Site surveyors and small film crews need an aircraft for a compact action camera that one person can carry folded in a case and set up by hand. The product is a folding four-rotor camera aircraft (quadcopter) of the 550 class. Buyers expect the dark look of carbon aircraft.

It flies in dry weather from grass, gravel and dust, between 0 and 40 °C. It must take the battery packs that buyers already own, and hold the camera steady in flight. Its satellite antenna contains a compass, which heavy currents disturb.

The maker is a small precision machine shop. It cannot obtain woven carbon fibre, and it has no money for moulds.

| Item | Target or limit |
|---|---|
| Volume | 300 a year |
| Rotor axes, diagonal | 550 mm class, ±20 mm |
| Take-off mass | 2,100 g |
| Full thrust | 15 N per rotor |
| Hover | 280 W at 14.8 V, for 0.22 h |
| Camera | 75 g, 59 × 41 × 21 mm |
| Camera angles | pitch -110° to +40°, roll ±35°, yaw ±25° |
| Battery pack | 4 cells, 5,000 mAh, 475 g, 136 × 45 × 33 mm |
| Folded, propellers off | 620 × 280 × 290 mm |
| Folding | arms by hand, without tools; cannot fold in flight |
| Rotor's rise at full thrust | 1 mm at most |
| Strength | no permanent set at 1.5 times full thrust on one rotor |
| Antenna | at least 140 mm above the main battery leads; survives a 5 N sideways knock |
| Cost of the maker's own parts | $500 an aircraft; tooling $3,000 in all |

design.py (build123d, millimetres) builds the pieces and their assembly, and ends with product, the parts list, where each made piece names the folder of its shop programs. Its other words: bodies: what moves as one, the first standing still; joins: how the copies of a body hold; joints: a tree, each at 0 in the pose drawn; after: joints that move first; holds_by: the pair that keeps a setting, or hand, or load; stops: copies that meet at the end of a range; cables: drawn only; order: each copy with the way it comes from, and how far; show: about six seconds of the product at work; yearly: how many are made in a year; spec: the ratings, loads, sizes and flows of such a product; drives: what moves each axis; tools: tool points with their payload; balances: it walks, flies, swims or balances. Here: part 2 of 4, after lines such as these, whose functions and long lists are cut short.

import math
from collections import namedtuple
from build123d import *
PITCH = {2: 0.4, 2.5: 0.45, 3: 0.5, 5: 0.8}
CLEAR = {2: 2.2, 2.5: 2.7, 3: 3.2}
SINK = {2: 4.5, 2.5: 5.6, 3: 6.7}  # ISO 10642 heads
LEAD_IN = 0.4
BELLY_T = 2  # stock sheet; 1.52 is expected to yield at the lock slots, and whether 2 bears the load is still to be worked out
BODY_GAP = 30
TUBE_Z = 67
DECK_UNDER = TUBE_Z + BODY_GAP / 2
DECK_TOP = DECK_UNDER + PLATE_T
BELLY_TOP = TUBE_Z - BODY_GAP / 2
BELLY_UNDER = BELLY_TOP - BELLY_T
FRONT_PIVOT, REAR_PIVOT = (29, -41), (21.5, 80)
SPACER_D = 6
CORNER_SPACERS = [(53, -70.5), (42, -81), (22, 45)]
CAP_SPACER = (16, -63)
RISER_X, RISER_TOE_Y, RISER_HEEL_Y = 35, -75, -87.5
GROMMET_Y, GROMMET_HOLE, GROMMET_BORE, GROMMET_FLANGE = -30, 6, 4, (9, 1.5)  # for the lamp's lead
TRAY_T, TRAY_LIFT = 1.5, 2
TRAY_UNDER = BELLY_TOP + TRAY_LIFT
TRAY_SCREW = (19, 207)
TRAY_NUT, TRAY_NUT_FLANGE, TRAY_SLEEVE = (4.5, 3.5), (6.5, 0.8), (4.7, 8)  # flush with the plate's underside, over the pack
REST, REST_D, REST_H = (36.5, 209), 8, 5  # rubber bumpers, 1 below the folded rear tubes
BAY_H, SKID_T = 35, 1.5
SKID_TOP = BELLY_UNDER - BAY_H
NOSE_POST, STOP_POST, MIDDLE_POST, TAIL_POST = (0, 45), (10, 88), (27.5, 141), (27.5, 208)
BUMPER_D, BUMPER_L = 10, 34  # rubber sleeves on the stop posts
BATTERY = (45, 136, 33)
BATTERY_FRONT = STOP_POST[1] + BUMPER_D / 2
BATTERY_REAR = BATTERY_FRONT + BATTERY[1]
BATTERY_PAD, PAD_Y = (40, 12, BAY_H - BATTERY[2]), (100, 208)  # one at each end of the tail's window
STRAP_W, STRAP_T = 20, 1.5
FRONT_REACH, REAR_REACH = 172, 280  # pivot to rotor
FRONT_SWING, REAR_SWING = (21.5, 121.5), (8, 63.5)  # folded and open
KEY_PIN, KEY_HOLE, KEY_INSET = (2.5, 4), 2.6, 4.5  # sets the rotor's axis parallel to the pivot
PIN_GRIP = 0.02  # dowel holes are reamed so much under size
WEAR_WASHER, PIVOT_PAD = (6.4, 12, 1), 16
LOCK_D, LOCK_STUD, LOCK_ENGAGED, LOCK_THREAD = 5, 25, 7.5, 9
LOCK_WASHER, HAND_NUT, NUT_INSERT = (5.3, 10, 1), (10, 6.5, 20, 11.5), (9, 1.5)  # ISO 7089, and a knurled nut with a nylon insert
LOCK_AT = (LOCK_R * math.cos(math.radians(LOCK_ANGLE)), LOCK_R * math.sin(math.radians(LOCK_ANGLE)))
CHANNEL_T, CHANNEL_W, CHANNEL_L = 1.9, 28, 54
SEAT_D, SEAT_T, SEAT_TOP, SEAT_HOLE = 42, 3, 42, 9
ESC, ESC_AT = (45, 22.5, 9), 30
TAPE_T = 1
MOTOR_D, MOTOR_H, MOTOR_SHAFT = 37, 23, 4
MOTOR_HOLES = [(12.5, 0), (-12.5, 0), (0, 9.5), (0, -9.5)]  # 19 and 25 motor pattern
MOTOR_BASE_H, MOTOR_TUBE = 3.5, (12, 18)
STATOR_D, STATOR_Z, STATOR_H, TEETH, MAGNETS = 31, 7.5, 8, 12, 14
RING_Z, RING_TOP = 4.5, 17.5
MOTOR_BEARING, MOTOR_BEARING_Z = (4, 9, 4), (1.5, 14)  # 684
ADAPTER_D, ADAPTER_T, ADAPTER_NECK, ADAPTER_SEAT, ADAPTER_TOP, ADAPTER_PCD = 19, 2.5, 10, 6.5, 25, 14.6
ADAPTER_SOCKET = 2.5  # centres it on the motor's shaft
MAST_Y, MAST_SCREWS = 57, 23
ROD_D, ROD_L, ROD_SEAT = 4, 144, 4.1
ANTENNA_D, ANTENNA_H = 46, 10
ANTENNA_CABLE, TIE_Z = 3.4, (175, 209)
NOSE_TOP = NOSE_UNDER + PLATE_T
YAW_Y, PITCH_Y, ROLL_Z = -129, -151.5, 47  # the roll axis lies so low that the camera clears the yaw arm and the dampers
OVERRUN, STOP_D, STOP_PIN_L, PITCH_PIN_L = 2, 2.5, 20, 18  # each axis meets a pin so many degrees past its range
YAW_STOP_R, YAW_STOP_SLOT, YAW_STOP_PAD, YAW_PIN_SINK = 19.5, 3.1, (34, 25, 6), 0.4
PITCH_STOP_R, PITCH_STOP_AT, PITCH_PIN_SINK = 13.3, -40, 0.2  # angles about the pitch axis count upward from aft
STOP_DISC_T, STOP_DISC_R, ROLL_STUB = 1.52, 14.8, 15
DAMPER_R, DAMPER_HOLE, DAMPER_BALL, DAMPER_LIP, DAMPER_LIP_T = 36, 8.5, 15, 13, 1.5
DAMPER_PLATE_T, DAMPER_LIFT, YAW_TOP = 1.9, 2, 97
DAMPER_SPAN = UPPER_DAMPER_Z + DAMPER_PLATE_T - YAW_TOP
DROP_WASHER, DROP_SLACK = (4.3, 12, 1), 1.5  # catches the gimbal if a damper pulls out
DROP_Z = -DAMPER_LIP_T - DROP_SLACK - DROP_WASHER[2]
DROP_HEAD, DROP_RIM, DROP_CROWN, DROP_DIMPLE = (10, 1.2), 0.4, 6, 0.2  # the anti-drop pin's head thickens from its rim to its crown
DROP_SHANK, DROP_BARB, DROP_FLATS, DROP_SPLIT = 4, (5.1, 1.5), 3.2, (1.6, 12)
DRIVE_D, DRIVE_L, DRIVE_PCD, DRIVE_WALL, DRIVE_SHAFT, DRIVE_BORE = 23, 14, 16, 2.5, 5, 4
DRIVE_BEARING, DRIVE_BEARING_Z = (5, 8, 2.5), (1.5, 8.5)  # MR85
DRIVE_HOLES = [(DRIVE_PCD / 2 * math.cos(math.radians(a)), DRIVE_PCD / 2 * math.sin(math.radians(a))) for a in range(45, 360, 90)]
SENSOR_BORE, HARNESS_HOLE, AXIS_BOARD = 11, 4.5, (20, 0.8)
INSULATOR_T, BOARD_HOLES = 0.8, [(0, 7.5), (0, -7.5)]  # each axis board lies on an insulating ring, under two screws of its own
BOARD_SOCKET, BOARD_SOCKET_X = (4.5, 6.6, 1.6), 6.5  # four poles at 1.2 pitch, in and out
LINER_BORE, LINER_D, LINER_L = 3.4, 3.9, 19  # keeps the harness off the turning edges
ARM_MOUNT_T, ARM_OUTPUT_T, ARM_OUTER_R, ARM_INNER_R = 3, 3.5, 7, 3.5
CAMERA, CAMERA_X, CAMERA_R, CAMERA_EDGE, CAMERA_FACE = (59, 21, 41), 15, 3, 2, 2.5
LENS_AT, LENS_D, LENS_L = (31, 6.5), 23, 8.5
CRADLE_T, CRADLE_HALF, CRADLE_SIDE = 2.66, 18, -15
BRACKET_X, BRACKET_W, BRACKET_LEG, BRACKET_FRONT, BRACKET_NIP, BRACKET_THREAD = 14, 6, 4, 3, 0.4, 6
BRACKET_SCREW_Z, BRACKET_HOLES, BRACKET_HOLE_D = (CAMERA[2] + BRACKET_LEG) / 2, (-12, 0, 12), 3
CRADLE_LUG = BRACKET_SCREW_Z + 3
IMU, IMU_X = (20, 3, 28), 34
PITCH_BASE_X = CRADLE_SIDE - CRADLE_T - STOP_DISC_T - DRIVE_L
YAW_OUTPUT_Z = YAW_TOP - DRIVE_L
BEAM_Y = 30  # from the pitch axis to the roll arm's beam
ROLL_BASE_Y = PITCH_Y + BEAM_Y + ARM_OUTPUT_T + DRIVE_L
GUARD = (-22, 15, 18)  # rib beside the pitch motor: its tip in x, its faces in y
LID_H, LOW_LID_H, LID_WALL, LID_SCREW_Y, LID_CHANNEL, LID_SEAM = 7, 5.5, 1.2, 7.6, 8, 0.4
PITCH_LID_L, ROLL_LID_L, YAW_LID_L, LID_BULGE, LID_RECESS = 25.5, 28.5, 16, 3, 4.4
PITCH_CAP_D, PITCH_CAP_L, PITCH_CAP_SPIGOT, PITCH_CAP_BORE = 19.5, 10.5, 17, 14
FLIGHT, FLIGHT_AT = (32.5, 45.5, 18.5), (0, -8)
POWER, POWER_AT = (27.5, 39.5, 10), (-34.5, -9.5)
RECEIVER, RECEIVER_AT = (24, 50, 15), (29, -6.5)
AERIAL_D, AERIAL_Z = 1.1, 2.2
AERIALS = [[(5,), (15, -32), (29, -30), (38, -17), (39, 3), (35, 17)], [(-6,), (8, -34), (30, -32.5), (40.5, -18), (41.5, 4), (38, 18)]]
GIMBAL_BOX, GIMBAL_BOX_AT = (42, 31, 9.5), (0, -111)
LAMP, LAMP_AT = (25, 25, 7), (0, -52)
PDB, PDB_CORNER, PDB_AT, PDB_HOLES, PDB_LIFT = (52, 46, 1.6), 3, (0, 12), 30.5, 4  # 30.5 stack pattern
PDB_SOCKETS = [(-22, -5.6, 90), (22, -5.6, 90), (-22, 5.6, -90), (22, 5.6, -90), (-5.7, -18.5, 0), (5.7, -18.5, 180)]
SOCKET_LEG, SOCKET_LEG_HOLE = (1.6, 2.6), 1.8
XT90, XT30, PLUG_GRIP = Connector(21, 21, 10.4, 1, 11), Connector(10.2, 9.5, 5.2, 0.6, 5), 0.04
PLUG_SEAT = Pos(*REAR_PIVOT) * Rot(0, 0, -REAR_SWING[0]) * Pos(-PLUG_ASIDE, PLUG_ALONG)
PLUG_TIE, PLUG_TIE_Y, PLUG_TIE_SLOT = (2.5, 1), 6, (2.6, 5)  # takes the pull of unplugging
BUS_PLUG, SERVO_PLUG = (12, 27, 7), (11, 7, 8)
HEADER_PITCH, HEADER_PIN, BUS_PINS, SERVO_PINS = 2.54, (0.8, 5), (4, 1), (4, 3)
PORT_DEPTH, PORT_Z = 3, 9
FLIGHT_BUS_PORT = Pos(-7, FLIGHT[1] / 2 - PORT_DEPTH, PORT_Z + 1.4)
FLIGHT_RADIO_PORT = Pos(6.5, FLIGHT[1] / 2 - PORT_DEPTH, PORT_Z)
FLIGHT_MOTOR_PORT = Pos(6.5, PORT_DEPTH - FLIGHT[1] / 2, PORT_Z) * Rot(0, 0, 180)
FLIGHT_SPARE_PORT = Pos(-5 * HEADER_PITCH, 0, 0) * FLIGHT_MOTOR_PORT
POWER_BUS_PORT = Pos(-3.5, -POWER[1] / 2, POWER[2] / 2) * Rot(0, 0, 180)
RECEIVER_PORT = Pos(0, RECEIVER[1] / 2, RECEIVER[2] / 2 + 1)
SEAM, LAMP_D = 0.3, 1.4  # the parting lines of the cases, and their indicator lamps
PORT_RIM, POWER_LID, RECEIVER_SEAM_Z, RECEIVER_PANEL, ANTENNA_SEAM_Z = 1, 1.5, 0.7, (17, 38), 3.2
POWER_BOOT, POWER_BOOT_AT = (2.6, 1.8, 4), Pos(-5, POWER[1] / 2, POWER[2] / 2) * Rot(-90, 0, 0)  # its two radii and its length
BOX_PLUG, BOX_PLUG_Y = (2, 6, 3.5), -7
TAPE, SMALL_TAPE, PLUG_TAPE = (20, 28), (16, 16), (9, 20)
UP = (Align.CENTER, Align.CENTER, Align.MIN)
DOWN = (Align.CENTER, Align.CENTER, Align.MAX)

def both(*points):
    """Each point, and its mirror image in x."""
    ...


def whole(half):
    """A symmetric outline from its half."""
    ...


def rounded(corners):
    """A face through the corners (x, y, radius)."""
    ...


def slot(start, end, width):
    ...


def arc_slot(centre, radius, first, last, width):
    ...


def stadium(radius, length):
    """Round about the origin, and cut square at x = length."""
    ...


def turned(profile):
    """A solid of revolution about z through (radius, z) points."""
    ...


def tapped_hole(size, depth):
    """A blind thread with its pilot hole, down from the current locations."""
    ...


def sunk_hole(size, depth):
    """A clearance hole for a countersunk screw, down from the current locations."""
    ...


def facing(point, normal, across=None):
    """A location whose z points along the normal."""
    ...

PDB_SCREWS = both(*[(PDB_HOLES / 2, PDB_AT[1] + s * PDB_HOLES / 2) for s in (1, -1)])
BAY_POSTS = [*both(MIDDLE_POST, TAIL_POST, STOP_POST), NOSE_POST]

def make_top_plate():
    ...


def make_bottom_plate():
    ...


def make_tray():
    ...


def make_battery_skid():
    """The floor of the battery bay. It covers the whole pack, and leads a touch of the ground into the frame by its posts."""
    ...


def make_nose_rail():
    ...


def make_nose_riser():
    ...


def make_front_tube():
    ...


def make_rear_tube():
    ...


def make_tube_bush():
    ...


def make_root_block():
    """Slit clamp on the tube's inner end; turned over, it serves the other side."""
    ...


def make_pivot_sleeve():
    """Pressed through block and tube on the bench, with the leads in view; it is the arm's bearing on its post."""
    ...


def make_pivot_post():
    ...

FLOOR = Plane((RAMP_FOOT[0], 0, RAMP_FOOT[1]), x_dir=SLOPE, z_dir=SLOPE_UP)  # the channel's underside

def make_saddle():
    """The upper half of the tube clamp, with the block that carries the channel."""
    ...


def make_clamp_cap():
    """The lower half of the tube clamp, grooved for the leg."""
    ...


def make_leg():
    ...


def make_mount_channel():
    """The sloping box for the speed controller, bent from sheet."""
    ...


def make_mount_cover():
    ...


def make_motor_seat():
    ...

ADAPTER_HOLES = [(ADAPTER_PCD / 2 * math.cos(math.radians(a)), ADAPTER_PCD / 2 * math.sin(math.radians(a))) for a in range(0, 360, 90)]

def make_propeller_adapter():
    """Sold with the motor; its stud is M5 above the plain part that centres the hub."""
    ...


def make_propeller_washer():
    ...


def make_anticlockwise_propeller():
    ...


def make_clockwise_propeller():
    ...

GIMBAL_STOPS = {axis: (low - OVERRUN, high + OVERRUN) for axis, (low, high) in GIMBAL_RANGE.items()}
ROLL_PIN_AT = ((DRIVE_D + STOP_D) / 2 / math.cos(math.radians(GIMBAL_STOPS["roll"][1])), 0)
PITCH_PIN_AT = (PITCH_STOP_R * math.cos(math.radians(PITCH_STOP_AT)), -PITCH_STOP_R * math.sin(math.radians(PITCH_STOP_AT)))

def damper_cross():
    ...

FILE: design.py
def make_lower_damper_plate():
    """The ends of its arc slot stop the yaw arm's pin."""
    wide, long, corner = YAW_STOP_PAD
    swing = GIMBAL_STOPS["yaw"][1] - math.degrees((YAW_STOP_SLOT - STOP_D) / 2 / YAW_STOP_R)
    with BuildPart() as plate:
        with BuildSketch():
            add(damper_cross())
            Circle(DRIVE_D / 2 + 2.5)
            RectangleRounded(wide, long, corner, align=(Align.CENTER, Align.MIN))
            add(arc_slot((0, 0), YAW_STOP_R, 90 - swing, 90 + swing, YAW_STOP_SLOT), mode=Mode.SUBTRACT)
        extrude(amount=DAMPER_PLATE_T)
        mount_holes(YAW_PLATE_MOUNT, YAW_LID_L)
    return plate.part


def lid_screws(length):
    return [(length - 3.5, s * LID_SCREW_Y) for s in (1, -1)]


def lid_inlet(length):
    """Where the harness comes through the arm into a lid."""
    return (length - 3.5, 0)


# Each seat has z pointing away from the arm; x points the way the harness leaves.
YAW_ARM_DROP, YAW_ARM_BACK = YAW_OUTPUT_Z - ROLL_Z, ROLL_BASE_Y - YAW_Y
YAW_PLATE_MOUNT = Plane((0, 0, DAMPER_PLATE_T), x_dir=(0, 1, 0), z_dir=(0, 0, 1))
YAW_ARM_OUTPUT = Plane((0, 0, -ARM_OUTPUT_T), x_dir=(0, 1, 0), z_dir=(0, 0, -1))
YAW_ARM_MOUNT = Plane((0, YAW_ARM_BACK + ARM_MOUNT_T, -YAW_ARM_DROP), x_dir=(0, 0, 1), z_dir=(0, 1, 0))
ROLL_ARM_OUTPUT = Plane((0, BEAM_Y, 0), x_dir=(-1, 0, 0), z_dir=(0, -1, 0))
ROLL_ARM_MOUNT = Plane((PITCH_BASE_X - ARM_MOUNT_T, 0, 0), x_dir=(0, 1, 0), z_dir=(-1, 0, 0))
CRADLE_OUTPUT = Plane((CRADLE_SIDE, 0, 0), x_dir=(0, 1, 0), z_dir=(1, 0, 0))


def output_holes(seat, depth):
    """Holes for screws into a gimbal motor's bell, and for the harness."""
    with Locations(seat):
        Cylinder(HARNESS_HOLE / 2, depth, align=DOWN, mode=Mode.SUBTRACT)
        Cone(HARNESS_HOLE / 2, HARNESS_HOLE / 2 + 1, 1, align=DOWN, mode=Mode.SUBTRACT)
        with Locations(*DRIVE_HOLES):
            sunk_hole(2, depth)


def mount_holes(seat, lid, pin_at=None):
    """Holes for screws into a gimbal motor's base, for its board and sensor and for the lid; in an arm also for the stop pin and the harness."""
    holes = [(SENSOR_BORE, [(0, 0)]), (2, [*BOARD_HOLES, *lid_screws(lid)])]  # M2 through
    if pin_at:
        holes += [(STOP_D - PIN_GRIP, [pin_at]), (DRIVE_BORE, [lid_inlet(lid)])]
    with Locations(seat):
        with Locations(*DRIVE_HOLES):
            sunk_hole(2, ARM_MOUNT_T + 1)
        for diameter, places in holes:
            with Locations(*places):
                Cylinder(diameter / 2, ARM_MOUNT_T + 1, align=DOWN, mode=Mode.SUBTRACT)


def make_yaw_arm():
    """From the yaw motor's bell, whose face is the origin, back and down to the roll motor."""
    hub, back, low = DRIVE_D / 2, YAW_ARM_BACK + ARM_MOUNT_T, -YAW_ARM_DROP - DRIVE_D / 2
    with BuildPart() as arm:
        with BuildSketch(Plane.YZ):
            add(rounded([(-hub, 0, 0), (-hub, -ARM_OUTPUT_T, 0), (YAW_ARM_BACK, -ARM_OUTPUT_T, ARM_INNER_R), (YAW_ARM_BACK, low, 0), (back, low, 0), (back, 0, ARM_OUTER_R)]))
        extrude(amount=hub, both=True)
        for seat in (YAW_ARM_OUTPUT, YAW_ARM_MOUNT):
            with BuildSketch(seat):
                add(stadium(hub, 50))
            extrude(amount=50, both=True, mode=Mode.INTERSECT)
        output_holes(YAW_ARM_OUTPUT, ARM_OUTPUT_T)
        mount_holes(YAW_ARM_MOUNT, ROLL_LID_L, ROLL_PIN_AT)
        with Locations((0, YAW_STOP_R, 0)):
            Cylinder((STOP_D - PIN_GRIP) / 2, ARM_OUTPUT_T, align=DOWN, mode=Mode.SUBTRACT)
    return arm.part


def make_roll_arm():
    """From the roll motor's bell round the camera to the pitch motor; the origin is where the two axes cross."""
    hub, inner, outer, back = DRIVE_D / 2, PITCH_BASE_X, PITCH_BASE_X - ARM_MOUNT_T, BEAM_Y + ARM_OUTPUT_T
    tip, near, far = GUARD
    with BuildPart() as arm:
        with BuildSketch():
            add(rounded([(outer, -hub, 0), (inner, -hub, 0), (inner, near, 3.3), (tip, near, 0.5), (tip, far, 0.5), (inner, far, 3.3), (inner, BEAM_Y, ARM_INNER_R),
                         (ROLL_STUB, BEAM_Y, 0.5), (ROLL_STUB, back, 0.5), (outer, back, ARM_OUTER_R)]))
        extrude(amount=hub, both=True)
        with BuildSketch(ROLL_ARM_MOUNT):
            add(stadium(hub, 50))
        extrude(amount=50, both=True, mode=Mode.INTERSECT)
        output_holes(ROLL_ARM_OUTPUT, ARM_OUTPUT_T)
        mount_holes(ROLL_ARM_MOUNT, PITCH_LID_L, PITCH_PIN_AT)
    return arm.part


def make_pitch_stop():
    """Clamped between the pitch motor's bell and the cradle; the flanks of its sector meet the roll arm's pin."""
    (down, up), pin = GIMBAL_STOPS["pitch"], math.degrees(math.asin(STOP_D / 2 / PITCH_STOP_R))
    first, last = PITCH_STOP_AT + up + pin, PITCH_STOP_AT + 360 + down - pin
    with BuildPart() as disc:
        with BuildSketch():
            with BuildLine():
                rim = CenterArc((0, 0), STOP_DISC_R, first, last - first)
                Polyline(rim @ 1, (0, 0), rim @ 0)
            make_face()
            Circle(DRIVE_D / 2)
        extrude(amount=STOP_DISC_T)
        Hole(HARNESS_HOLE / 2)
        with Locations(*DRIVE_HOLES):
            Hole(CLEAR[2] / 2)
    return disc.part


def make_board_insulator():
    with BuildPart() as ring:
        Cylinder(AXIS_BOARD[0] / 2 + 0.1, INSULATOR_T, align=UP)
        Hole(SENSOR_BORE / 2)
        with Locations(*BOARD_HOLES):
            Hole(CLEAR[2] / 2)
    return ring.part


def lid(length, high, open_end=False):
    """A cover over an axis board, open toward z = 0."""
    hub, channel_end = DRIVE_D / 2, length + LID_CHANNEL / 2 if open_end else length - LID_WALL
    with BuildPart() as cover:
        with BuildSketch():
            add(stadium(hub, length))
            fillet(vertices().group_by(Axis.X)[-1], 1)
        extrude(amount=high)
        chamfer(cover.edges().group_by(Axis.Z)[0], LID_SEAM)
        with BuildSketch():
            Circle(hub - LID_WALL)
            with Locations((channel_end, 0)):
                RectangleRounded(length, LID_CHANNEL, 2.5, align=(Align.MAX, Align.CENTER))
        extrude(amount=high - LID_WALL, mode=Mode.SUBTRACT)
        with Locations(*lid_screws(length)):
            Hole(CLEAR[2] / 2)
    return cover.part


def make_yaw_cover():
    return lid(YAW_LID_L, LOW_LID_H, open_end=True)


def make_roll_cover():
    return lid(ROLL_LID_L, LOW_LID_H)


def make_pitch_cover():
    with BuildPart() as cover:
        add(lid(PITCH_LID_L, LID_H))
        with BuildSketch(Plane.XY.offset(LID_H)):
            add(rounded([(5, -DRIVE_D / 2, 0), (PITCH_LID_L, -DRIVE_D / 2, 1), (PITCH_LID_L, DRIVE_D / 2, 1), (5, DRIVE_D / 2, 0)]))
            Circle(PITCH_CAP_D / 2 + 1, mode=Mode.SUBTRACT)
            with Locations(*lid_screws(PITCH_LID_L)):
                Circle(LID_RECESS / 2, mode=Mode.SUBTRACT)
        extrude(amount=LID_BULGE)
        Hole(PITCH_CAP_SPIGOT / 2)
    return cover.part


def pitch_cap_profile():
    spigot, outside, bore = PITCH_CAP_SPIGOT / 2 - 0.03, PITCH_CAP_D / 2, PITCH_CAP_BORE / 2
    return [(0, PITCH_CAP_L - 2), (bore, PITCH_CAP_L - 2), (bore, -LID_WALL), (spigot - 0.3, -LID_WALL), (spigot, 0.3 - LID_WALL), (spigot, 0), (outside, 0),
            (outside, PITCH_CAP_L - 0.8), (outside - 0.8, PITCH_CAP_L), (0, PITCH_CAP_L)]


def make_pitch_cap():
    with BuildPart() as cap:
        add(turned(pitch_cap_profile()))
    return cap.part


CRADLE_BACK, CRADLE_END = CAMERA[1] / 2, CAMERA_X + CAMERA[0] / 2
CRADLE_BEND = CRADLE_BACK - CRADLE_T  # y at which the side begins to bend


def cradle_side():
    """Seen along the pitch axis, as (y, z), up to the bend."""
    with BuildSketch() as side:
        Circle(DRIVE_D / 2)
        with Locations((CRADLE_BEND + DRIVE_D / 2, 0)):
            Rectangle(DRIVE_D, 2 * DRIVE_D, mode=Mode.SUBTRACT)
        add(rounded([(-5.5, 10, 0), (-5.5, -10, 0), (CRADLE_BEND - 1, -CRADLE_HALF, 1), (CRADLE_BEND, -CRADLE_HALF, 0), (CRADLE_BEND, CRADLE_HALF, 0), (CRADLE_BEND - 1, CRADLE_HALF, 1)]))
    return side.sketch


def cradle_back():
    """Seen from the front, as (x, z), from the bend on."""
    lug = [(BRACKET_X - BRACKET_W / 2, CRADLE_HALF, 1), (BRACKET_X - BRACKET_W / 2, CRADLE_LUG, 2), (BRACKET_X + BRACKET_W / 2, CRADLE_LUG, 2), (BRACKET_X + BRACKET_W / 2, CRADLE_HALF, 1)]
    top = [(CRADLE_SIDE + CRADLE_T, CRADLE_HALF, 0), *lug, (CRADLE_END, CRADLE_HALF, 3)]
    with BuildSketch() as back:
        add(rounded([*((x, -z, r) for x, z, r in top), *reversed(top)]))
    return back.sketch


def make_cradle():
    """Bent sheet that carries the camera; the origin is where the roll and pitch axes cross."""
    t = CRADLE_T
    with BuildPart() as cradle:
        with BuildSketch(Plane.YZ.offset(CRADLE_SIDE - t)):
            add(cradle_side())
        extrude(amount=t)
        with BuildSketch():
            with Locations((CRADLE_SIDE + t, CRADLE_BEND)):
                Circle(2 * t)
                Circle(t, mode=Mode.SUBTRACT)
                Rectangle(2 * t, 2 * t, align=(Align.MAX, Align.MIN), mode=Mode.INTERSECT)
        extrude(amount=CRADLE_HALF, both=True)
        with BuildSketch(Plane.XZ.offset(-CRADLE_BACK - t)):
            add(cradle_back())
        extrude(amount=t)
        with Locations(CRADLE_OUTPUT), Locations(*DRIVE_HOLES):
            sunk_hole(2, t)
        with Locations(*[facing((BRACKET_X, CRADLE_BACK + t, s * BRACKET_SCREW_Z), (0, 1, 0)) for s in (1, -1)]):
            sunk_hole(2, t)
        with Locations((CRADLE_SIDE - t, -HARNESS_HOLE / 2, 0)):
            Box(3 * t, 30, HARNESS_HOLE, align=(Align.MIN, Align.MIN, Align.CENTER), mode=Mode.SUBTRACT)  # way for the harness, round the bend
    return cradle.part


def make_camera_bracket():
    """Drawn back by two screws, it clamps the camera to the cradle."""
    front, back, high = -CAMERA[1] / 2, CRADLE_BACK - BRACKET_NIP, CAMERA[2] / 2 + 0.1
    top = [(front - BRACKET_FRONT, high + BRACKET_LEG - 0.1, 3), (back, high + BRACKET_LEG - 0.1, 0), (back, high, 0), (front, high, 1.7)]
    with BuildPart() as bracket:
        with BuildSketch(Plane.YZ.offset(BRACKET_X)):
            add(rounded([*((y, -z, r) for y, z, r in top), *reversed(top)]))
        extrude(amount=BRACKET_W / 2, both=True)
        with Locations(*[facing((BRACKET_X, back, s * BRACKET_SCREW_Z), (0, 1, 0)) for s in (1, -1)]):
            tapped_hole(2, BRACKET_THREAD)
        with Locations(*[facing((BRACKET_X, front, z), (0, 1, 0)) for z in BRACKET_HOLES]):
            Hole(BRACKET_HOLE_D / 2)
    return bracket.part


# ================================================================ board and pads
def make_distribution_board():
    with BuildPart() as board:
        with BuildSketch():
            RectangleRounded(PDB[0], PDB[1], PDB_CORNER)
        extrude(amount=PDB[2])
        with GridLocations(PDB_HOLES, PDB_HOLES, 2, 2):
            Hole(CLEAR[3] / 2)
        with Locations(*[Pos(x, y) * Rot(0, 0, turn) for x, y, turn in PDB_SOCKETS]), GridLocations(XT30.pitch, 0, 2, 1):
            Hole(SOCKET_LEG_HOLE / 2)
    return board.part


def pad(width, length, thick=TAPE_T):
    with BuildPart() as part:
        with BuildSketch():
            RectangleRounded(width, length, 2)
        extrude(amount=thick)
    return part.part


def make_foam_tape():
    return pad(*TAPE)


def make_small_foam_tape():
    return pad(*SMALL_TAPE)


def make_plug_tape():
    return pad(*PLUG_TAPE)


def make_battery_pad():
    return pad(*BATTERY_PAD)


# ================================================================ standard parts
def screw(size, length, head, key, depth):
    """head: (radius, z) points from the shank to its top."""
    lead = 0.6 * PITCH[size]
    with BuildPart() as part:
        add(turned([(0, -length), (size / 2 - lead, -length), (size / 2, lead - length), *head, (0, head[-1][1])]))
        with BuildSketch(Plane.XY.offset(head[-1][1])):
            RegularPolygon(key / 2, 6, major_radius=False)
        extrude(amount=-depth, mode=Mode.SUBTRACT)
    return part.part


def make_cap_screw(size, length):  # ISO 4762
    across, key = {2: (3.8, 1.5), 2.5: (4.5, 2), 3: (5.5, 2.5)}[size]
    return screw(size, length, [(size / 2, 0), (across / 2, 0), (across / 2, 0.9 * size), (across / 2 - 0.1 * size, size)], key, 0.55 * size)


def make_button_screw(size, length):  # ISO 7380
    across, high, key = {2.5: (4.7, 1.4, 1.5), 3: (5.7, 1.65, 2)}[size]
    with BuildPart() as part:
        add(screw(size, length, [(size / 2, 0), (across / 2, 0), (across / 2, high)], key, 0.65 * high))
        with BuildSketch(Plane.XZ):
            with BuildLine():
                RadiusArc((across / 2, 0.15 * high), (0.65 * key, high), -0.55 * across)
                Polyline((0.65 * key, high), (across, high), (across, 0.15 * high), (across / 2, 0.15 * high))
            make_face()
        revolve(axis=Axis.Z, mode=Mode.SUBTRACT)
    return part.part


def make_sunk_screw(size, length):  # ISO 10642
    return screw(size, length, [(size / 2, (size - SINK[size]) / 2), (SINK[size] / 2, 0)], {2: 1.3, 2.5: 1.5, 3: 2}[size], 0.35 * size)


def make_nut(size, across, high, collar=0):  # ISO 4032; with a collar, ISO 10511
    with BuildPart() as nut:
        with BuildSketch():
            RegularPolygon(across / 2, 6, major_radius=False)
        extrude(amount=high)
        add(turned([(0, 0), (across / 2, 0), (0.6 * across, 0.06 * across), (0.6 * across, high - 0.06 * across), (across / 2, high), (0, high)]), mode=Mode.INTERSECT)
        if collar:
            with Locations((0, 0, high)):
                Cone(0.47 * across, 0.4 * across, collar, align=UP)
        Hole(size / 2)
    return nut.part


def make_ring(bore, outside, high):
    """A washer, spacer or bearing ring."""
    with BuildPart() as ring:
        Cylinder(outside / 2, high, align=UP)
        Hole(bore / 2)
    return ring.part


def bearing_rings(bore, outside, width):
    middle = bore + 0.32 * (outside - bore)
    return make_ring(bore, middle, width), make_ring(middle + 0.2, outside, width)


def make_lock_stud():  # ISO 4026
    return screw(LOCK_D, LOCK_STUD, [(LOCK_D / 2, -0.5), (LOCK_D / 2 - 0.5, 0)], 2.5, 3)


def make_dowel(size, length):  # ISO 2338
    with BuildPart() as dowel:
        Cylinder(size / 2, length, align=UP)
        chamfer(dowel.edges().filter_by(GeomType.CIRCLE), 0.1 * size)
    return dowel.part


def make_tray_nut():
    """A flanged nut with a knurled shank, pressed in from below."""
    with BuildPart() as nut:
        Cylinder(TRAY_NUT_FLANGE[0] / 2, TRAY_NUT_FLANGE[1], align=UP)
        Cylinder(TRAY_NUT[0] / 2, TRAY_NUT[1], align=UP)
        Hole(3 / 2)
    return nut.part


def make_hand_nut():
    collar, neck, head, high = HAND_NUT
    with BuildPart() as nut:
        add(turned([(LOCK_D / 2, 0), (collar / 2, 0), (collar / 2, neck), (head / 2, neck), (head / 2, high), (LOCK_D / 2, high)]))
        with Locations((0, 0, (neck + high) / 2)), PolarLocations(head / 2, 40):
            Box(0.7, 0.7, high - neck, rotation=(0, 0, 45), mode=Mode.SUBTRACT)
        with Locations((0, 0, high)):
            add(make_ring(LOCK_D, *NUT_INSERT))  # the nylon insert in its crown
    return nut.part


def make_grommet():
    """The panel's inner face is at z = 0."""
    flange, thick = GROMMET_FLANGE
    with BuildPart() as grommet:
        with Locations((0, 0, thick / 2), (0, 0, -BELLY_T - thick / 2)):
            Cylinder(flange / 2, thick)
        fillet(grommet.edges().filter_by(GeomType.CIRCLE), 0.4 * thick)
        Cylinder(GROMMET_HOLE / 2, BELLY_T, align=DOWN)
        Hole(GROMMET_BORE / 2)
    return grommet.part


def make_arm_rest():
    with BuildPart() as rest:
        Cone(6.7 / 2, REST_D / 2, REST_H, align=DOWN)
    return rest.part


# ================================================================ bought units
def make_motor_base():
    with BuildPart() as base:
        add(turned([(MOTOR_BEARING[1] / 2, 0), (15.5, 0), (MOTOR_D / 2 - 0.3, MOTOR_BASE_H - 0.8), (MOTOR_D / 2 - 0.3, MOTOR_BASE_H + 0.5), (16.5, MOTOR_BASE_H + 0.5), (16.5, MOTOR_BASE_H),
                    (MOTOR_TUBE[0] / 2, MOTOR_BASE_H), (MOTOR_TUBE[0] / 2, MOTOR_TUBE[1]), (MOTOR_BEARING[1] / 2, MOTOR_TUBE[1]), (MOTOR_BEARING[1] / 2, MOTOR_BEARING_Z[1]),
                    (3.8, MOTOR_BEARING_Z[1]), (3.8, MOTOR_BEARING_Z[0] + MOTOR_BEARING[2]), (MOTOR_BEARING[1] / 2, MOTOR_BEARING_Z[0] + MOTOR_BEARING[2])]))
        with PolarLocations(11.5, 4, 45):
            Hole(3.5)  # air windows
        with Locations(*MOTOR_HOLES):
            Hole(3 / 2)
    return base.part


def stator_core(outside, bore, z, high):
    with BuildPart() as core:
        with BuildSketch(Plane.XY.offset(z)):
            Circle(outside / 2)
            Circle(0.46 * outside, mode=Mode.SUBTRACT)
            with PolarLocations(outside / 2, TEETH, 180 / TEETH):
                Rectangle(0.2 * outside, 0.05 * outside, mode=Mode.SUBTRACT)
            with PolarLocations(0.33 * outside, TEETH):
                Rectangle(0.29 * outside, 0.06 * outside)
            Circle(bore / 2 + 0.05 * outside)
            Circle(bore / 2, mode=Mode.SUBTRACT)
        extrude(amount=high)
    return core.part


def make_motor_stator():
    return stator_core(STATOR_D, MOTOR_TUBE[0], STATOR_Z, STATOR_H)


def make_motor_windings():
    with BuildPart() as coils:
        with Locations((0, 0, STATOR_Z + STATOR_H / 2)), PolarLocations(11.1, TEETH):
            Box(5.4, 4.3, STATOR_H + 4)
            Box(5.4, 0.06 * STATOR_D, STATOR_H, mode=Mode.SUBTRACT)
        with Locations((0, 0, STATOR_Z - 2)):
            add(make_ring(15, 18.5, 1.2))  # the wires from coil to coil
    return coils.part


def make_motor_magnet_ring():
    with BuildPart() as ring:
        with Locations((0, 0, RING_Z)):
            add(make_ring(MOTOR_D - 2, MOTOR_D, RING_TOP - RING_Z))
        with Locations((0, 0, STATOR_Z + STATOR_H / 2)), PolarLocations(STATOR_D / 2 + 0.4, MAGNETS):
            Box(1.7, 5.5, STATOR_H + 1, align=(Align.MIN, Align.CENTER, Align.CENTER))
    return ring.part


def make_motor_bell():
    with BuildPart() as bell:
        add(turned([(MOTOR_SHAFT / 2, MOTOR_TUBE[1]), (2.8, MOTOR_TUBE[1]), (2.8, MOTOR_TUBE[1] + 1), (10, MOTOR_TUBE[1] + 1), (17, RING_TOP + 0.8), (17, RING_TOP), (MOTOR_D / 2, RING_TOP),
                    (MOTOR_D / 2, RING_TOP + 2), (MOTOR_D / 2 - 1.5, RING_TOP + 3.2), (10, MOTOR_H), (MOTOR_SHAFT / 2, MOTOR_H)]))
        with BuildSketch(Plane.XY.offset(RING_TOP)):
            with PolarLocations(0, 4):
                add(rounded([(10.5, -2, 1), (16, -6, 1), (17, 0, 12), (16, 6, 1), (10.5, 2, 1)]))
            with PolarLocations(0, 4, 45):
                add(rounded([(9.5, 0, 0.6), (16.3, -2.8, 0.8), (16.3, 2.8, 0.8)]))
        extrude(amount=MOTOR_H, mode=Mode.SUBTRACT)
        with Locations(*ADAPTER_HOLES):
            Hole(2 / 2)
    return bell.part


def make_motor_shaft():
    """With its circlip under the lower bearing."""
    r, clip, top = MOTOR_SHAFT / 2, MOTOR_BEARING_Z[0], MOTOR_H + ADAPTER_SOCKET - 0.5
    return turned([(0, 0), (r, 0), (r, clip - 0.6), (2.8, clip - 0.6), (2.8, clip), (r, clip), (r, top - LEAD_IN), (r - LEAD_IN, top), (0, top)])


def make_gimbal_motor_base():
    bearing, (low, high) = DRIVE_BEARING, DRIVE_BEARING_Z
    with BuildPart() as base:
        add(turned([(bearing[1] / 2, 0), (DRIVE_D / 2, 0), (DRIVE_D / 2, DRIVE_WALL), (4.75, DRIVE_WALL), (4.75, high + bearing[2]), (bearing[1] / 2, high + bearing[2]), (bearing[1] / 2, high),
                    (3.5, high), (3.5, low + bearing[2]), (bearing[1] / 2, low + bearing[2])]))
        with Locations(*DRIVE_HOLES):
            Hole(2 / 2)
    return base.part


def make_gimbal_motor_stator():
    with BuildPart() as stator:
        add(turned([(4.75, 4.5), (5.5, 4.5), (5.5, 3.3), (8, 3.3), (8, 4.5), (9, 4.5), (9, 9.5), (8, 9.5), (8, 10.7), (5.5, 10.7), (5.5, 9.5), (4.75, 9.5)]))
        with Locations((0, 0, 7)), PolarLocations(8, TEETH):
            Box(4.6, 0.7, DRIVE_L, mode=Mode.SUBTRACT)
    return stator.part


def make_gimbal_motor_bell():
    """With its magnets and its hollow shaft."""
    top, shaft = DRIVE_L - DRIVE_WALL, DRIVE_SHAFT / 2
    with BuildPart() as bell:
        add(turned([(DRIVE_BORE / 2, 0.2), (shaft, 0.2), (shaft, top - 0.5), (2.95, top - 0.5), (2.95, top), (10.5, top), (10.5, 10), (9.3, 10), (9.3, 4), (10.5, 4), (10.5, 2.9), (DRIVE_D / 2, 2.9),
                    (DRIVE_D / 2, DRIVE_L - 0.5), (DRIVE_D / 2 - 0.5, DRIVE_L), (DRIVE_BORE / 2, DRIVE_L)]))
        with Locations((0, 0, DRIVE_L)), Locations(*DRIVE_HOLES):
            Cylinder(2 / 2, DRIVE_WALL, align=DOWN, mode=Mode.SUBTRACT)
    return bell.part


def make_encoder_magnet():
    return make_ring(DRIVE_SHAFT, 7.2, 1.3)


def make_axis_board():
    """Its sensors look down into the arm's bore. The harness's contacts are threaded through the shaft, and then clicked into their plugs."""
    with BuildPart() as board:
        Cylinder(AXIS_BOARD[0] / 2, AXIS_BOARD[1], align=UP)
        Hole(DRIVE_SHAFT / 2)
        with Locations(*BOARD_HOLES):
            Hole(CLEAR[2] / 2)
        with PolarLocations(3.6, 2, 0, 180):
            Box(1.6, 2.9, 1.1, align=DOWN)
        with Locations((0, 0, AXIS_BOARD[1])):
            with PolarLocations(BOARD_SOCKET_X, 2):
                Box(*BOARD_SOCKET, align=UP)  # sockets, with their keyed plugs in
            with GridLocations(9, 11, 2, 2):
                Box(3, 3, 0.9, align=UP)  # processor and drivers
    return board.part


def make_damper():
    hole, lip, ball, t = DAMPER_HOLE / 2, DAMPER_LIP / 2, DAMPER_BALL / 2, DAMPER_PLATE_T
    low, high = -DAMPER_LIP_T, DAMPER_SPAN + DAMPER_LIP_T
    with BuildPart() as damper:
        with BuildSketch(Plane.XZ):
            add(rounded([(2.2, low, 0), (lip, low, 0.7), (lip, 0, 0), (hole, 0, 0), (hole, t, 0), (lip - 0.7, t, 0), (ball + 1, DAMPER_SPAN / 2, 8), (lip - 0.7, DAMPER_SPAN - t, 0),
                         (hole, DAMPER_SPAN - t, 0), (hole, DAMPER_SPAN, 0), (lip, DAMPER_SPAN, 0), (lip, high, 0.7), (2.2, high, 0), (2.2, DAMPER_SPAN - t - 1, 0),
                         (lip - 1.7, DAMPER_SPAN - t - 1, 0), (ball - 0.5, DAMPER_SPAN / 2, 6), (lip - 1.7, t + 1, 0), (2.2, t + 1, 0)]))
        revolve(axis=Axis.Z)
    return damper.part

def make_anti_drop_pin():
    """Its split barb snaps through the drop washer; two flats let the closed barb pass the bore."""
    (head, thick), (barb, lead), (split, deep), shank = DROP_HEAD, DROP_BARB, DROP_SPLIT, DROP_SHANK / 2
    tip, high = DROP_Z - lead, DAMPER_SPAN + DAMPER_LIP_T
    top = high + thick
    with BuildPart() as pin:
        add(turned([(0, tip), (shank - LEAD_IN, tip), (barb / 2, DROP_Z), (shank, DROP_Z), (shank, high), (head / 2, high), (head / 2, high + DROP_RIM), (DROP_CROWN / 2, top),
                    (shank, top), (shank, top - DROP_DIMPLE), (0, top - DROP_DIMPLE)]))
        with Locations((0, 0, tip)):
            Box(split, barb, deep, align=UP, mode=Mode.SUBTRACT)
            with GridLocations(0, DROP_FLATS + barb, 1, 2):
                Box(barb, barb, lead, align=UP, mode=Mode.SUBTRACT)
    return pin.part


def camera_slice(front, back):
    with BuildPart() as part:
        with BuildSketch(Plane.XZ):
            with Locations((CAMERA_X, 0)):
                RectangleRounded(CAMERA[0], CAMERA[2], CAMERA_R)
        extrude(amount=CAMERA[1] / 2, both=True)
        fillet(part.edges().group_by(Axis.Y)[0] + part.edges().group_by(Axis.Y)[-1], CAMERA_EDGE)
        with Locations((0, front, 0)):
            Box(200, back - front, 100, align=(Align.CENTER, Align.MIN, Align.CENTER), mode=Mode.INTERSECT)
    return part.part


def lens_barrel():
    r = LENS_D / 2
    with BuildPart() as lens:
        with BuildSketch(Plane.XZ):
            with BuildLine():
                Polyline((0, LENS_L - 0.2), (0, -CAMERA_FACE), (r, -CAMERA_FACE), (r, LENS_L - 1), (r - 1, LENS_L), (r - 2.2, LENS_L), (r - 3, LENS_L - 1.2), (r - 4.5, LENS_L - 1.2), (r - 5, LENS_L - 2))
                TangentArc((0, LENS_L - 0.2), (r - 5, LENS_L - 2), tangent=(1, 0))
            make_face()
        revolve(axis=Axis.Z)
    return lens.part


LENS = facing((LENS_AT[0], -CAMERA[1] / 2, LENS_AT[1]), (0, -1, 0))


def make_camera_body():
    with BuildPart() as body:
        add(camera_slice(CAMERA_FACE - CAMERA[1] / 2, CAMERA[1] / 2))
        with Locations((-1.5, -1, CAMERA[2] / 2)):  # shutter button
            Cylinder(4.6, 0.6, align=DOWN, mode=Mode.SUBTRACT)
            Cylinder(3.8, 1.4)
        with Locations((-9, -6, CAMERA[2] / 2)):  # recording lamp
            Cylinder(LAMP_D / 2, 1, mode=Mode.SUBTRACT)
        with Locations(LENS):
            add(lens_barrel())
        with Locations((LENS_AT[0], 2.5 - CAMERA[1] / 2 - LENS_L, LENS_AT[1] + LENS_D / 2)):  # notch in the lens ring
            Box(4, 1, 1.6, mode=Mode.SUBTRACT)
    return body.part


def make_camera_front():
    with BuildPart() as front:
        add(camera_slice(-CAMERA[1] / 2, CAMERA_FACE - CAMERA[1] / 2))
        with BuildSketch(Plane.XZ.offset(CAMERA[1] / 2)):
            with Locations((-1.5, 4.5)):
                RectangleRounded(13, 14, 1.5)  # display
            with Locations((-1.5, -11.5)):
                Circle(5)
                Circle(4.3, mode=Mode.SUBTRACT)  # mode button
            with Locations((-1.5, -8)), GridLocations(15, 0, 2, 1):
                Circle(LAMP_D / 2)
        extrude(amount=-0.7, mode=Mode.SUBTRACT)
        with Locations(LENS):
            Hole(LENS_D / 2)
    return front.part


def case(size, corner, edge):
    with BuildPart() as box:
        with BuildSketch():
            RectangleRounded(size[0], size[1], corner)
        extrude(amount=size[2])
        fillet(box.edges().group_by(Axis.Z)[-1], edge)
    return box.part


def case_seam(size, corner, z):
    """The groove between a case's two shells."""
    with BuildPart() as groove:
        with BuildSketch(Plane.XY.offset(z)):
            RectangleRounded(size[0] + 1, size[1] + 1, corner)
            RectangleRounded(size[0] - 2 * SEAM, size[1] - 2 * SEAM, corner - SEAM, mode=Mode.SUBTRACT)
        extrude(amount=SEAM)
    return groove.part


def header_pins(grid, mode=Mode.ADD):
    """Pins at 2.54 pitch, or the contacts that grip them, up from the current locations."""
    across = HEADER_PIN[0] - (PLUG_GRIP if mode == Mode.SUBTRACT else 0)
    with GridLocations(HEADER_PITCH, HEADER_PITCH, *grid):
        Cylinder(across / 2, HEADER_PIN[1], align=UP, mode=mode)


def port(place):
    """The pins of a plug that stands at this place and points along its own +y."""
    return place * Rot(-90, 0, 0)


def make_flight_controller():
    wide, long, high = FLIGHT
    with BuildPart() as box:
        with BuildSketch():
            add(rounded(whole([(wide / 2, -long / 2, 2), (wide / 2, -12, 4), (wide / 2 - 1.5, -8, 4), (wide / 2 - 1.5, 8, 4), (wide / 2, 12, 4), (wide / 2, long / 2, 2)])))
        extrude(amount=high)
        chamfer(box.edges().group_by(Axis.Z)[-1], 1)
        with Locations((0, -long / 2, PORT_Z)):
            Box(wide - 6 + 2 * PORT_RIM, 2 * PORT_RIM, SERVO_PLUG[2] + 2 + 2 * PORT_RIM)
        with Locations((0, long / 2, PORT_Z), (0, -long / 2, PORT_Z)):
            Box(wide - 6, 2 * PORT_DEPTH, SERVO_PLUG[2] + 2, mode=Mode.SUBTRACT)
        with Locations(facing((-8, -long / 2, high - 2.2), (0, -1, 0))):
            Cylinder(LAMP_D / 2, 1, mode=Mode.SUBTRACT)
        with Locations(port(FLIGHT_BUS_PORT)):
            header_pins(BUS_PINS)
        with Locations(port(FLIGHT_RADIO_PORT), port(FLIGHT_MOTOR_PORT), port(FLIGHT_SPARE_PORT)):
            header_pins(SERVO_PINS)
    return box.part


def make_power_unit():
    with BuildPart() as box:
        add(case(POWER, 2.5, 0.8))
        add(case_seam(POWER, 2.5, POWER[2] - POWER_LID), mode=Mode.SUBTRACT)
        with Locations(POWER_BOOT_AT):
            Cone(*POWER_BOOT, align=UP)
        with Locations((0, 0, POWER[2])), GridLocations(POWER[0] - 4.4, POWER[1] - 4.4, 2, 2):
            Cylinder(1.7, 0.9, align=DOWN, mode=Mode.SUBTRACT)
            Cylinder(1.3, 0.9, align=DOWN)  # its case screws
        with Locations(port(POWER_BUS_PORT)):
            header_pins(BUS_PINS)
    return box.part


def make_receiver():
    wide, long, high = RECEIVER
    with BuildPart() as box:
        add(case(RECEIVER, 3, 2.5))
        add(case_seam(RECEIVER, 3, RECEIVER_SEAM_Z), mode=Mode.SUBTRACT)
        with BuildSketch(Plane.XY.offset(high)):
            RectangleRounded(*RECEIVER_PANEL, 1.5)
        extrude(amount=-SEAM, mode=Mode.SUBTRACT)
        with BuildSketch(Plane.XZ.offset(long / 2)):
            with Locations((0, high / 2 - 0.5)):
                SlotOverall(wide - 7, high - 6)
        extrude(amount=-1.5, mode=Mode.SUBTRACT)
        with Locations(port(RECEIVER_PORT)):
            header_pins(SERVO_PINS)
    return box.part


def make_receiver_aerials():
    """Two whips of thin coaxial cable, curled back over the deck."""
    with BuildPart() as aerials:
        with Locations((0, -RECEIVER[1] / 2, AERIAL_Z)):
            Box(16, 1, 2.2, align=(Align.CENTER, Align.MAX, Align.CENTER))  # their grommet
        for way in AERIALS:
            start = (way[0][0], -RECEIVER[1] / 2 - 0.5, AERIAL_Z)
            with BuildLine() as path:
                Spline(start, *[(x, y, AERIAL_Z) for x, y in way[1:]], tangents=((0, -1, 0), (-0.4, 1, 0)))
            with BuildSketch(Plane(start, z_dir=(0, -1, 0))):
                Circle(AERIAL_D / 2)
            sweep(path=path.line)
    return aerials.part


def make_gimbal_controller():
    with BuildPart() as box:
        add(case(GIMBAL_BOX, 2, 0.8))
        with Locations((-GIMBAL_BOX[0] / 2, GIMBAL_BOX[1] / 2)):
            Box(30, 5, 3 * GIMBAL_BOX[2], mode=Mode.SUBTRACT)  # step for the bus socket
        with Locations((GIMBAL_BOX[0] / 2, BOX_PLUG_Y, GIMBAL_BOX[2] / 2)):  # the supply's plug, in its socket
            Box(BOX_PLUG[0], BOX_PLUG[1] + 1, BOX_PLUG[2] + 1, mode=Mode.SUBTRACT)
            Box(*BOX_PLUG)
    return box.part


def make_status_lamp():
    return case(LAMP, 3, 2)


def make_speed_controller():
    return case(ESC, 2, 2)


def make_inertial_sensor():
    return case((IMU[0], IMU[2], IMU[1]), 2, 0.8)


def make_antenna():
    r = ANTENNA_D / 2
    with BuildPart() as disc:
        with BuildSketch(Plane.XZ):
            add(rounded([(0, 0, 0), (r - 3, 0, 2), (r, 2.5, 1), (r, 5, 1.5), (r - 9, ANTENNA_H, 18), (0, ANTENNA_H, 0)]))
            with Locations((r, ANTENNA_SEAM_Z)):
                Rectangle(2 * SEAM, SEAM, mode=Mode.SUBTRACT)
        revolve(axis=Axis.Z)
        with Locations(facing((0, -r - 2, 4), (0, -1, 0))):
            Cone(3.6, 2.8, 8, align=DOWN)  # the cable's boot
    return disc.part


def make_cable_tie():
    """Round the mast, at the origin, and the cable beside it."""
    apart = (ROD_D + ANTENNA_CABLE) / 2
    with BuildPart() as tie:
        with BuildSketch():
            add(slot((0, 0), (apart, 0), ROD_D + 1.6))
            add(slot((0, 0), (apart, 0), ROD_D - 0.15), mode=Mode.SUBTRACT)
        extrude(amount=1.25, both=True)
        with Locations((apart + ROD_D / 2 + 2.2, 0)):
            Box(3.6, 4.5, 4.2)
    return tie.part


def make_plug_tie():
    """Round the battery plug and through the tray, whose underside is at z = 0."""
    (wide, thick), half, top = PLUG_TIE, XT90.high / 2, TRAY_T + TAPE_T + XT90.wide
    with BuildPart() as tie:
        with BuildSketch(Plane.XZ):
            add(rounded(whole([(half + thick, -thick, 0.5 + thick), (half + thick, top + thick, 0.5 + thick)])))
            add(rounded(whole([(half, 0, 0.5), (half, top, 0.5)])), mode=Mode.SUBTRACT)
        extrude(amount=wide / 2, both=True)
        with Locations((-half - thick / 2, 0, top / 3)):
            Box(3.6, 4.5, 5, align=(Align.MAX, Align.CENTER, Align.CENTER))
    return tie.part


def make_bus_plug():
    """Moulded on its cable, which leaves along +y."""
    wide, long, high = BUS_PLUG
    with BuildPart() as plug:
        with BuildSketch():
            add(rounded(whole([(wide / 2, 0, 0), (wide / 2, 9, 8), (3.6, 19, 8), (3, long, 0)])))
        extrude(amount=high / 2, both=True)
        chamfer(plug.edges().group_by(Axis.Z)[0] + plug.edges().group_by(Axis.Z)[-1], 1)
        with Locations(*[(0, long - y, s * high / 2) for y in (2, 4.2, 6.4) for s in (1, -1)]):
            Box(wide, 0.9, 1.6, mode=Mode.SUBTRACT)  # strain relief
        with Locations(port(Pos())):
            header_pins(BUS_PINS, Mode.SUBTRACT)
    return plug.part


def make_servo_plugs():
    """Four three-pin plugs side by side, at 2.54 pitch; the leads leave along +y."""
    wide, long, high = SERVO_PLUG
    with BuildPart() as plugs:
        Box(wide, long, high, align=(Align.CENTER, Align.MIN, Align.CENTER))
        with GridLocations(HEADER_PITCH, 0, 3, 1), Locations((0, 0, high / 2), (0, 0, -high / 2)):
            Box(0.4, 3 * long, 0.8, mode=Mode.SUBTRACT)
        with Locations(port(Pos())):
            header_pins(SERVO_PINS, Mode.SUBTRACT)
    return plugs.part


def keyed_section(kind, inset):
    """Square at the plus pole, and bevelled at the minus pole."""
    w, h, bevel = kind.wide / 2 - inset, kind.high / 2 - inset, 0.25 * kind.high
    return rounded([(-w, -h, 0.5), (w - bevel, -h, 0.5), (w, bevel - h, 0.5), (w, h - bevel, 0.5), (w - bevel, h, 0.5), (-w, h, 0.5)])


def make_plug(kind):
    """The half with pins, on the side of the load; its shroud opens toward +y."""
    with BuildPart() as plug:
        with BuildSketch(Plane.XZ):
            add(keyed_section(kind, 0))
        extrude(amount=-kind.long)
        with BuildSketch(Plane.XZ.offset(-kind.long)):
            add(keyed_section(kind, kind.wall))
        extrude(amount=kind.long / 2, mode=Mode.SUBTRACT)
    return plug.part


def make_socket(kind):
    """The live half, with sunk contacts, placed like its plug."""
    with BuildPart() as socket:
        with BuildSketch(Plane.XZ.offset(-kind.long)):
            add(keyed_section(kind, 0))
        extrude(amount=-kind.long / 2)
        with BuildSketch(Plane.XZ.offset(-kind.long)):
            add(keyed_section(kind, kind.wall - PLUG_GRIP / 2))
        extrude(amount=kind.long / 2)
    return socket.part


def make_supply_socket():
    with BuildPart() as socket:
        add(make_socket(XT30))
        with Locations(port(Pos(0, 1.5 * XT30.long, 0))), GridLocations(XT30.pitch, 0, 2, 1):
            Cylinder(SOCKET_LEG[0] / 2, SOCKET_LEG[1], align=UP)
    return socket.part


def make_battery():
    with BuildPart() as pack:
        Box(*BATTERY, align=(Align.CENTER, Align.MIN, Align.MIN))
        fillet(pack.edges(), 3)
    return pack.part


def make_strap():
    """Lies level round the pack and the stop posts, and draws the one against the others; it closes behind the tail."""
    half, (x, y), r = BATTERY[0] / 2, STOP_POST, BUMPER_D / 2
    lean = math.atan2(BATTERY_FRONT + 3 - y, half - 3 - x) + math.asin((r - 3) / math.dist(STOP_POST, (half - 3, BATTERY_FRONT + 3)))  # from a post to the pack's corner
    with BuildPart() as strap:
        with BuildSketch():
            for out, mode in ((STRAP_T, Mode.ADD), (0, Mode.SUBTRACT)):
                add(rounded(whole([(x + (r + out) * math.tan(lean / 2), y - r - out, r + out),
                                   (half + out, BATTERY_FRONT + 3 - (3 + out) * math.tan(math.pi / 4 - lean / 2), 3 + out), (half + out, BATTERY_REAR + out, 3 + out)])), mode=mode)
        extrude(amount=STRAP_W / 2, both=True)
    return strap.part


# ================================================================ where the pieces stand
# side: +1 is the aircraft's left. angle: as drawn. lug: the side of the tube that the lock is on. hand: +1 turns anticlockwise. blade: from aft toward the left.
Arm = namedtuple("Arm", "name side pivot reach swing angle lug hand blade")
ARMS = [Arm("front right", -1, FRONT_PIVOT, FRONT_REACH, FRONT_SWING, 27.5, -1, 1, 0.5),
        Arm("front left", 1, FRONT_PIVOT, FRONT_REACH, FRONT_SWING, 21.5, 1, -1, 11.5),
        Arm("rear right", -1, REAR_PIVOT, REAR_REACH, REAR_SWING, 8, 1, -1, -6),
        Arm("rear left", 1, REAR_PIVOT, REAR_REACH, REAR_SWING, 8, -1, 1, 1)]
FLIP = Rot(180, 0, 0)
ROOTS = [Pos(arm.side * arm.pivot[0], arm.pivot[1], TUBE_Z) * Rot(0, 0, 90 - arm.side * arm.angle) for arm in ARMS]
BLOCKS = [root if arm.lug > 0 else root * FLIP for arm, root in zip(ARMS, ROOTS)]
LOCKS = [root * Pos(LOCK_AT[0], arm.lug * LOCK_AT[1], -BODY_GAP / 2) for arm, root in zip(ARMS, ROOTS)]
MOUNTS = [root * Pos(arm.reach, 0, 0) for arm, root in zip(ARMS, ROOTS)]
MOTORS = [mount * Pos(0, 0, SEAT_TOP) for mount in MOUNTS]
ROTORS = [Pos(motor.position) * Rot(0, 0, 90 - arm.blade) for arm, motor in zip(ARMS, MOTORS)]
ESC_SEAT = FLOOR.location * Pos(ESC_AT, 0, CHANNEL_T)
HUB_Z = MOTOR_H + ADAPTER_SEAT
PIVOTS = [(arm.side * arm.pivot[0], arm.pivot[1]) for arm in ARMS]
SPACERS = both(*CORNER_SPACERS, CAP_SPACER, (RISER_X, RISER_TOE_Y))
UNDER_LOCKS = [lock * Pos(0, 0, -BELLY_T) * FLIP for lock in LOCKS]

MAST = Pos(0, MAST_Y, DECK_TOP)
PDB_Z = BELLY_TOP + PDB_LIFT
FLIGHT_SEAT, POWER_SEAT, RECEIVER_SEAT = (Pos(*at, DECK_TOP) for at in (FLIGHT_AT, POWER_AT, RECEIVER_AT))
GIMBAL_BOX_SEAT, LAMP_SEAT = Pos(*GIMBAL_BOX_AT, NOSE_TOP), Pos(*LAMP_AT, BELLY_UNDER) * Rot(0, 180, 0)
TAPED = Pos(0, 0, TAPE_T)
BUS_PLUGS = [FLIGHT_SEAT * TAPED * FLIGHT_BUS_PORT, POWER_SEAT * TAPED * POWER_BUS_PORT]
SERVO_PLUGS = [FLIGHT_SEAT * TAPED * FLIGHT_MOTOR_PORT, FLIGHT_SEAT * TAPED * FLIGHT_RADIO_PORT, RECEIVER_SEAT * TAPED * RECEIVER_PORT]
BATTERY_PLUG = PLUG_SEAT * Pos(0, 0, TRAY_UNDER + TRAY_T + TAPE_T + XT90.wide / 2) * Rot(0, 90, 0)
SUPPLY_PLUGS = [Pos(PDB_AT[0] + x, PDB_AT[1] + y, PDB_Z + PDB[2] + 1.5 * XT30.long) * Rot(0, 0, turn) * Rot(-90, 0, 0) for x, y, turn in PDB_SOCKETS]
BATTERY_TOP = SKID_TOP + BATTERY[2]

YAW_PLATE, YAW_ARM, GIMBAL = Pos(0, YAW_Y, YAW_TOP), Pos(0, YAW_Y, YAW_OUTPUT_Z), Pos(0, PITCH_Y, ROLL_Z)
DRIVES = [facing((0, YAW_Y, YAW_TOP), (0, 0, -1), (1, 0, 0)), facing((0, ROLL_BASE_Y, ROLL_Z), (0, -1, 0), (0, 0, 1)), facing((PITCH_BASE_X, PITCH_Y, ROLL_Z), (1, 0, 0), (0, 1, 0))]
BOARDS = [YAW_PLATE * YAW_PLATE_MOUNT.location, YAW_ARM * YAW_ARM_MOUNT.location, GIMBAL * ROLL_ARM_MOUNT.location]
OUTPUTS = [YAW_ARM * YAW_ARM_OUTPUT.location, GIMBAL * ROLL_ARM_OUTPUT.location, GIMBAL * CRADLE_OUTPUT.location]
BOARD_TOP = INSULATOR_T + AXIS_BOARD[1]
IMU_SEAT = GIMBAL * facing((IMU_X, CRADLE_BACK + CRADLE_T, 0), (0, 1, 0), (1, 0, 0))


def each(frames, *places):
    """Every place in every frame."""
    return [frame * place for frame in frames for place in places]


def heads_up(points, z):
    return [Pos(x, y, z) for x, y in points]


def heads_down(points, z):
    return [Pos(x, y, z) * FLIP for x, y in points]


def from_both_sides(points, half):
    """Screws into the sides of a mount, at points (x, z)."""
    return [facing((x, side * half, z), (0, side, 0)) for x, z in points for side in (1, -1)]


if __name__ == "__main__":
    button_m3 = {length: make_button_screw(3, length) for length in (5, 6, 8, 10, 12)}
    button_m25 = {length: make_button_screw(2.5, length) for length in (5, 6)}
    cap_m2 = {length: make_cap_screw(2, length) for length in (3, 4, 6, 8, 10)}
    sunk_m2 = {length: make_sunk_screw(2, length) for length in (4, 5, 6, 8)}
    cap_m25, cap_m3, root_screw, leg_screw = make_cap_screw(2.5, 8), make_cap_screw(3, 8), make_cap_screw(2.5, 20), make_sunk_screw(2.5, 8)
    mast_nut, lock_nut, propeller_nut = make_nut(2.5, 5, 2, 0.75), make_nut(3, 5.5, 2.4, 1.6), make_nut(5, 8, 4.7, 1.5)
    spacer, short_sleeve, long_sleeve = make_ring(3, SPACER_D, BODY_GAP), make_ring(CLEAR[3], SPACER_D, TRAY_LIFT), make_ring(CLEAR[3], SPACER_D, PDB_LIFT)
    wear_washer, lock_washer, drop_washer = make_ring(*WEAR_WASHER), make_ring(*LOCK_WASHER), make_ring(*DROP_WASHER)
    lock_stud, hand_nut, tube_bush, pivot_sleeve = make_lock_stud(), make_hand_nut(), make_tube_bush(), make_pivot_sleeve()
    bay_post, bumper, tray_nut, tray_sleeve = make_ring(3, SPACER_D, BAY_H), make_ring(SPACER_D, BUMPER_D, BUMPER_L), make_tray_nut(), make_ring(*TRAY_SLEEVE, TRAY_LIFT)
    key_pin, stop_pin, insulator = make_dowel(*KEY_PIN), make_dowel(STOP_D, STOP_PIN_L), make_board_insulator()
    post, rest, riser, rail, battery_pad = make_pivot_post(), make_arm_rest(), make_nose_riser(), make_nose_rail(), make_battery_pad()
    front_tube, rear_tube, root_block, saddle, clamp_cap, leg = make_front_tube(), make_rear_tube(), make_root_block(), make_saddle(), make_clamp_cap(), make_leg()
    channel, cover, seat, controller = make_mount_channel(), make_mount_cover(), make_motor_seat(), make_speed_controller()
    motor_base, stator, windings, magnet_ring, bell, shaft = (make_motor_base(), make_motor_stator(), make_motor_windings(), make_motor_magnet_ring(), make_motor_bell(),
                                                              make_motor_shaft())
    motor_inner, motor_outer = bearing_rings(*MOTOR_BEARING)
    adapter, propeller_washer = make_propeller_adapter(), make_propeller_washer()
    anticlockwise, clockwise = make_anticlockwise_propeller(), make_clockwise_propeller()
    drive_base, drive_stator, drive_bell, magnet, axis_board = make_gimbal_motor_base(), make_gimbal_motor_stator(), make_gimbal_motor_bell(), make_encoder_magnet(), make_axis_board()
    drive_inner, drive_outer = bearing_rings(*DRIVE_BEARING)
    liner, short_liner = (make_ring(LINER_BORE, LINER_D, length) for length in (LINER_L, ARM_MOUNT_T))
    damper, pin, tie, supply_plug, supply_socket = make_damper(), make_anti_drop_pin(), make_cable_tie(), make_plug(XT30), make_supply_socket()
    tape, small_tape, bus_plug, servo_plugs = make_foam_tape(), make_small_foam_tape(), make_bus_plug(), make_servo_plugs()
    motor_bearings, drive_bearings = [Pos(0, 0, z) for z in MOTOR_BEARING_Z], [Pos(0, 0, z) for z in DRIVE_BEARING_Z]

    assembly = Compound(children=[
        Pos(0, 0, BELLY_UNDER) * make_bottom_plate(),  # Bottom plate-1
        Pos(0, 0, DECK_UNDER) * make_top_plate(),  # Top plate-1
        Pos(0, GROMMET_Y, BELLY_TOP) * make_grommet(),  # Small grommet-1
        *[place * spacer for place in heads_up(SPACERS, BELLY_TOP)],  # Body spacer
        *[place * post for place in heads_up(PIVOTS, BELLY_TOP)],  # Pivot post
        *[place * button_m3[8] for place in heads_down([*SPACERS, *PIVOTS], BELLY_UNDER)],  # Belly screw
        *[place * button_m3[8] for place in heads_up([*both(*CORNER_SPACERS), *PIVOTS], DECK_TOP)],  # Deck screw
        *[place * cap_m3 for place in heads_up(both(CAP_SPACER), DECK_TOP)],  # Deck cap screw
        Pos(0, 0, TRAY_UNDER) * make_tray(),  # Tray-1
        *[place * short_sleeve for place in heads_up(both(MIDDLE_POST), BELLY_TOP)],  # Tray spacer
        *[place * button_m3[12] for place in heads_up(both(MIDDLE_POST), TRAY_UNDER + TRAY_T)],  # Tray screw
        *[place * tray_sleeve for place in heads_up(both(TRAY_SCREW), BELLY_TOP)],  # Tail spacer
        *[place * button_m3[5] for place in heads_up(both(TRAY_SCREW), TRAY_UNDER + TRAY_T)],  # Tail screw
        *[place * tray_nut for place in heads_up(both(TRAY_SCREW), BELLY_UNDER)],  # Tray nut
        Pos(0, 0, SKID_TOP - SKID_T) * make_battery_skid(),  # Battery skid-1
        *[place * bay_post for place in heads_up(BAY_POSTS, SKID_TOP)],  # Bay post
        *[place * bumper for place in heads_up(both(STOP_POST), SKID_TOP)],  # Post bumper
        *[place * button_m3[8] for place in heads_up(BAY_POSTS[2:], BELLY_TOP)],  # Bay screw
        *[place * button_m3[8] for place in heads_down(BAY_POSTS, SKID_TOP - SKID_T)],  # Skid screw
        *[place * rest for place in heads_down(both(REST), BELLY_TOP)],  # Arm rest
        Pos(*PDB_AT, PDB_Z) * make_distribution_board(),  # Distribution board-1
        *[place * long_sleeve for place in heads_up(PDB_SCREWS, BELLY_TOP)],  # Board spacer
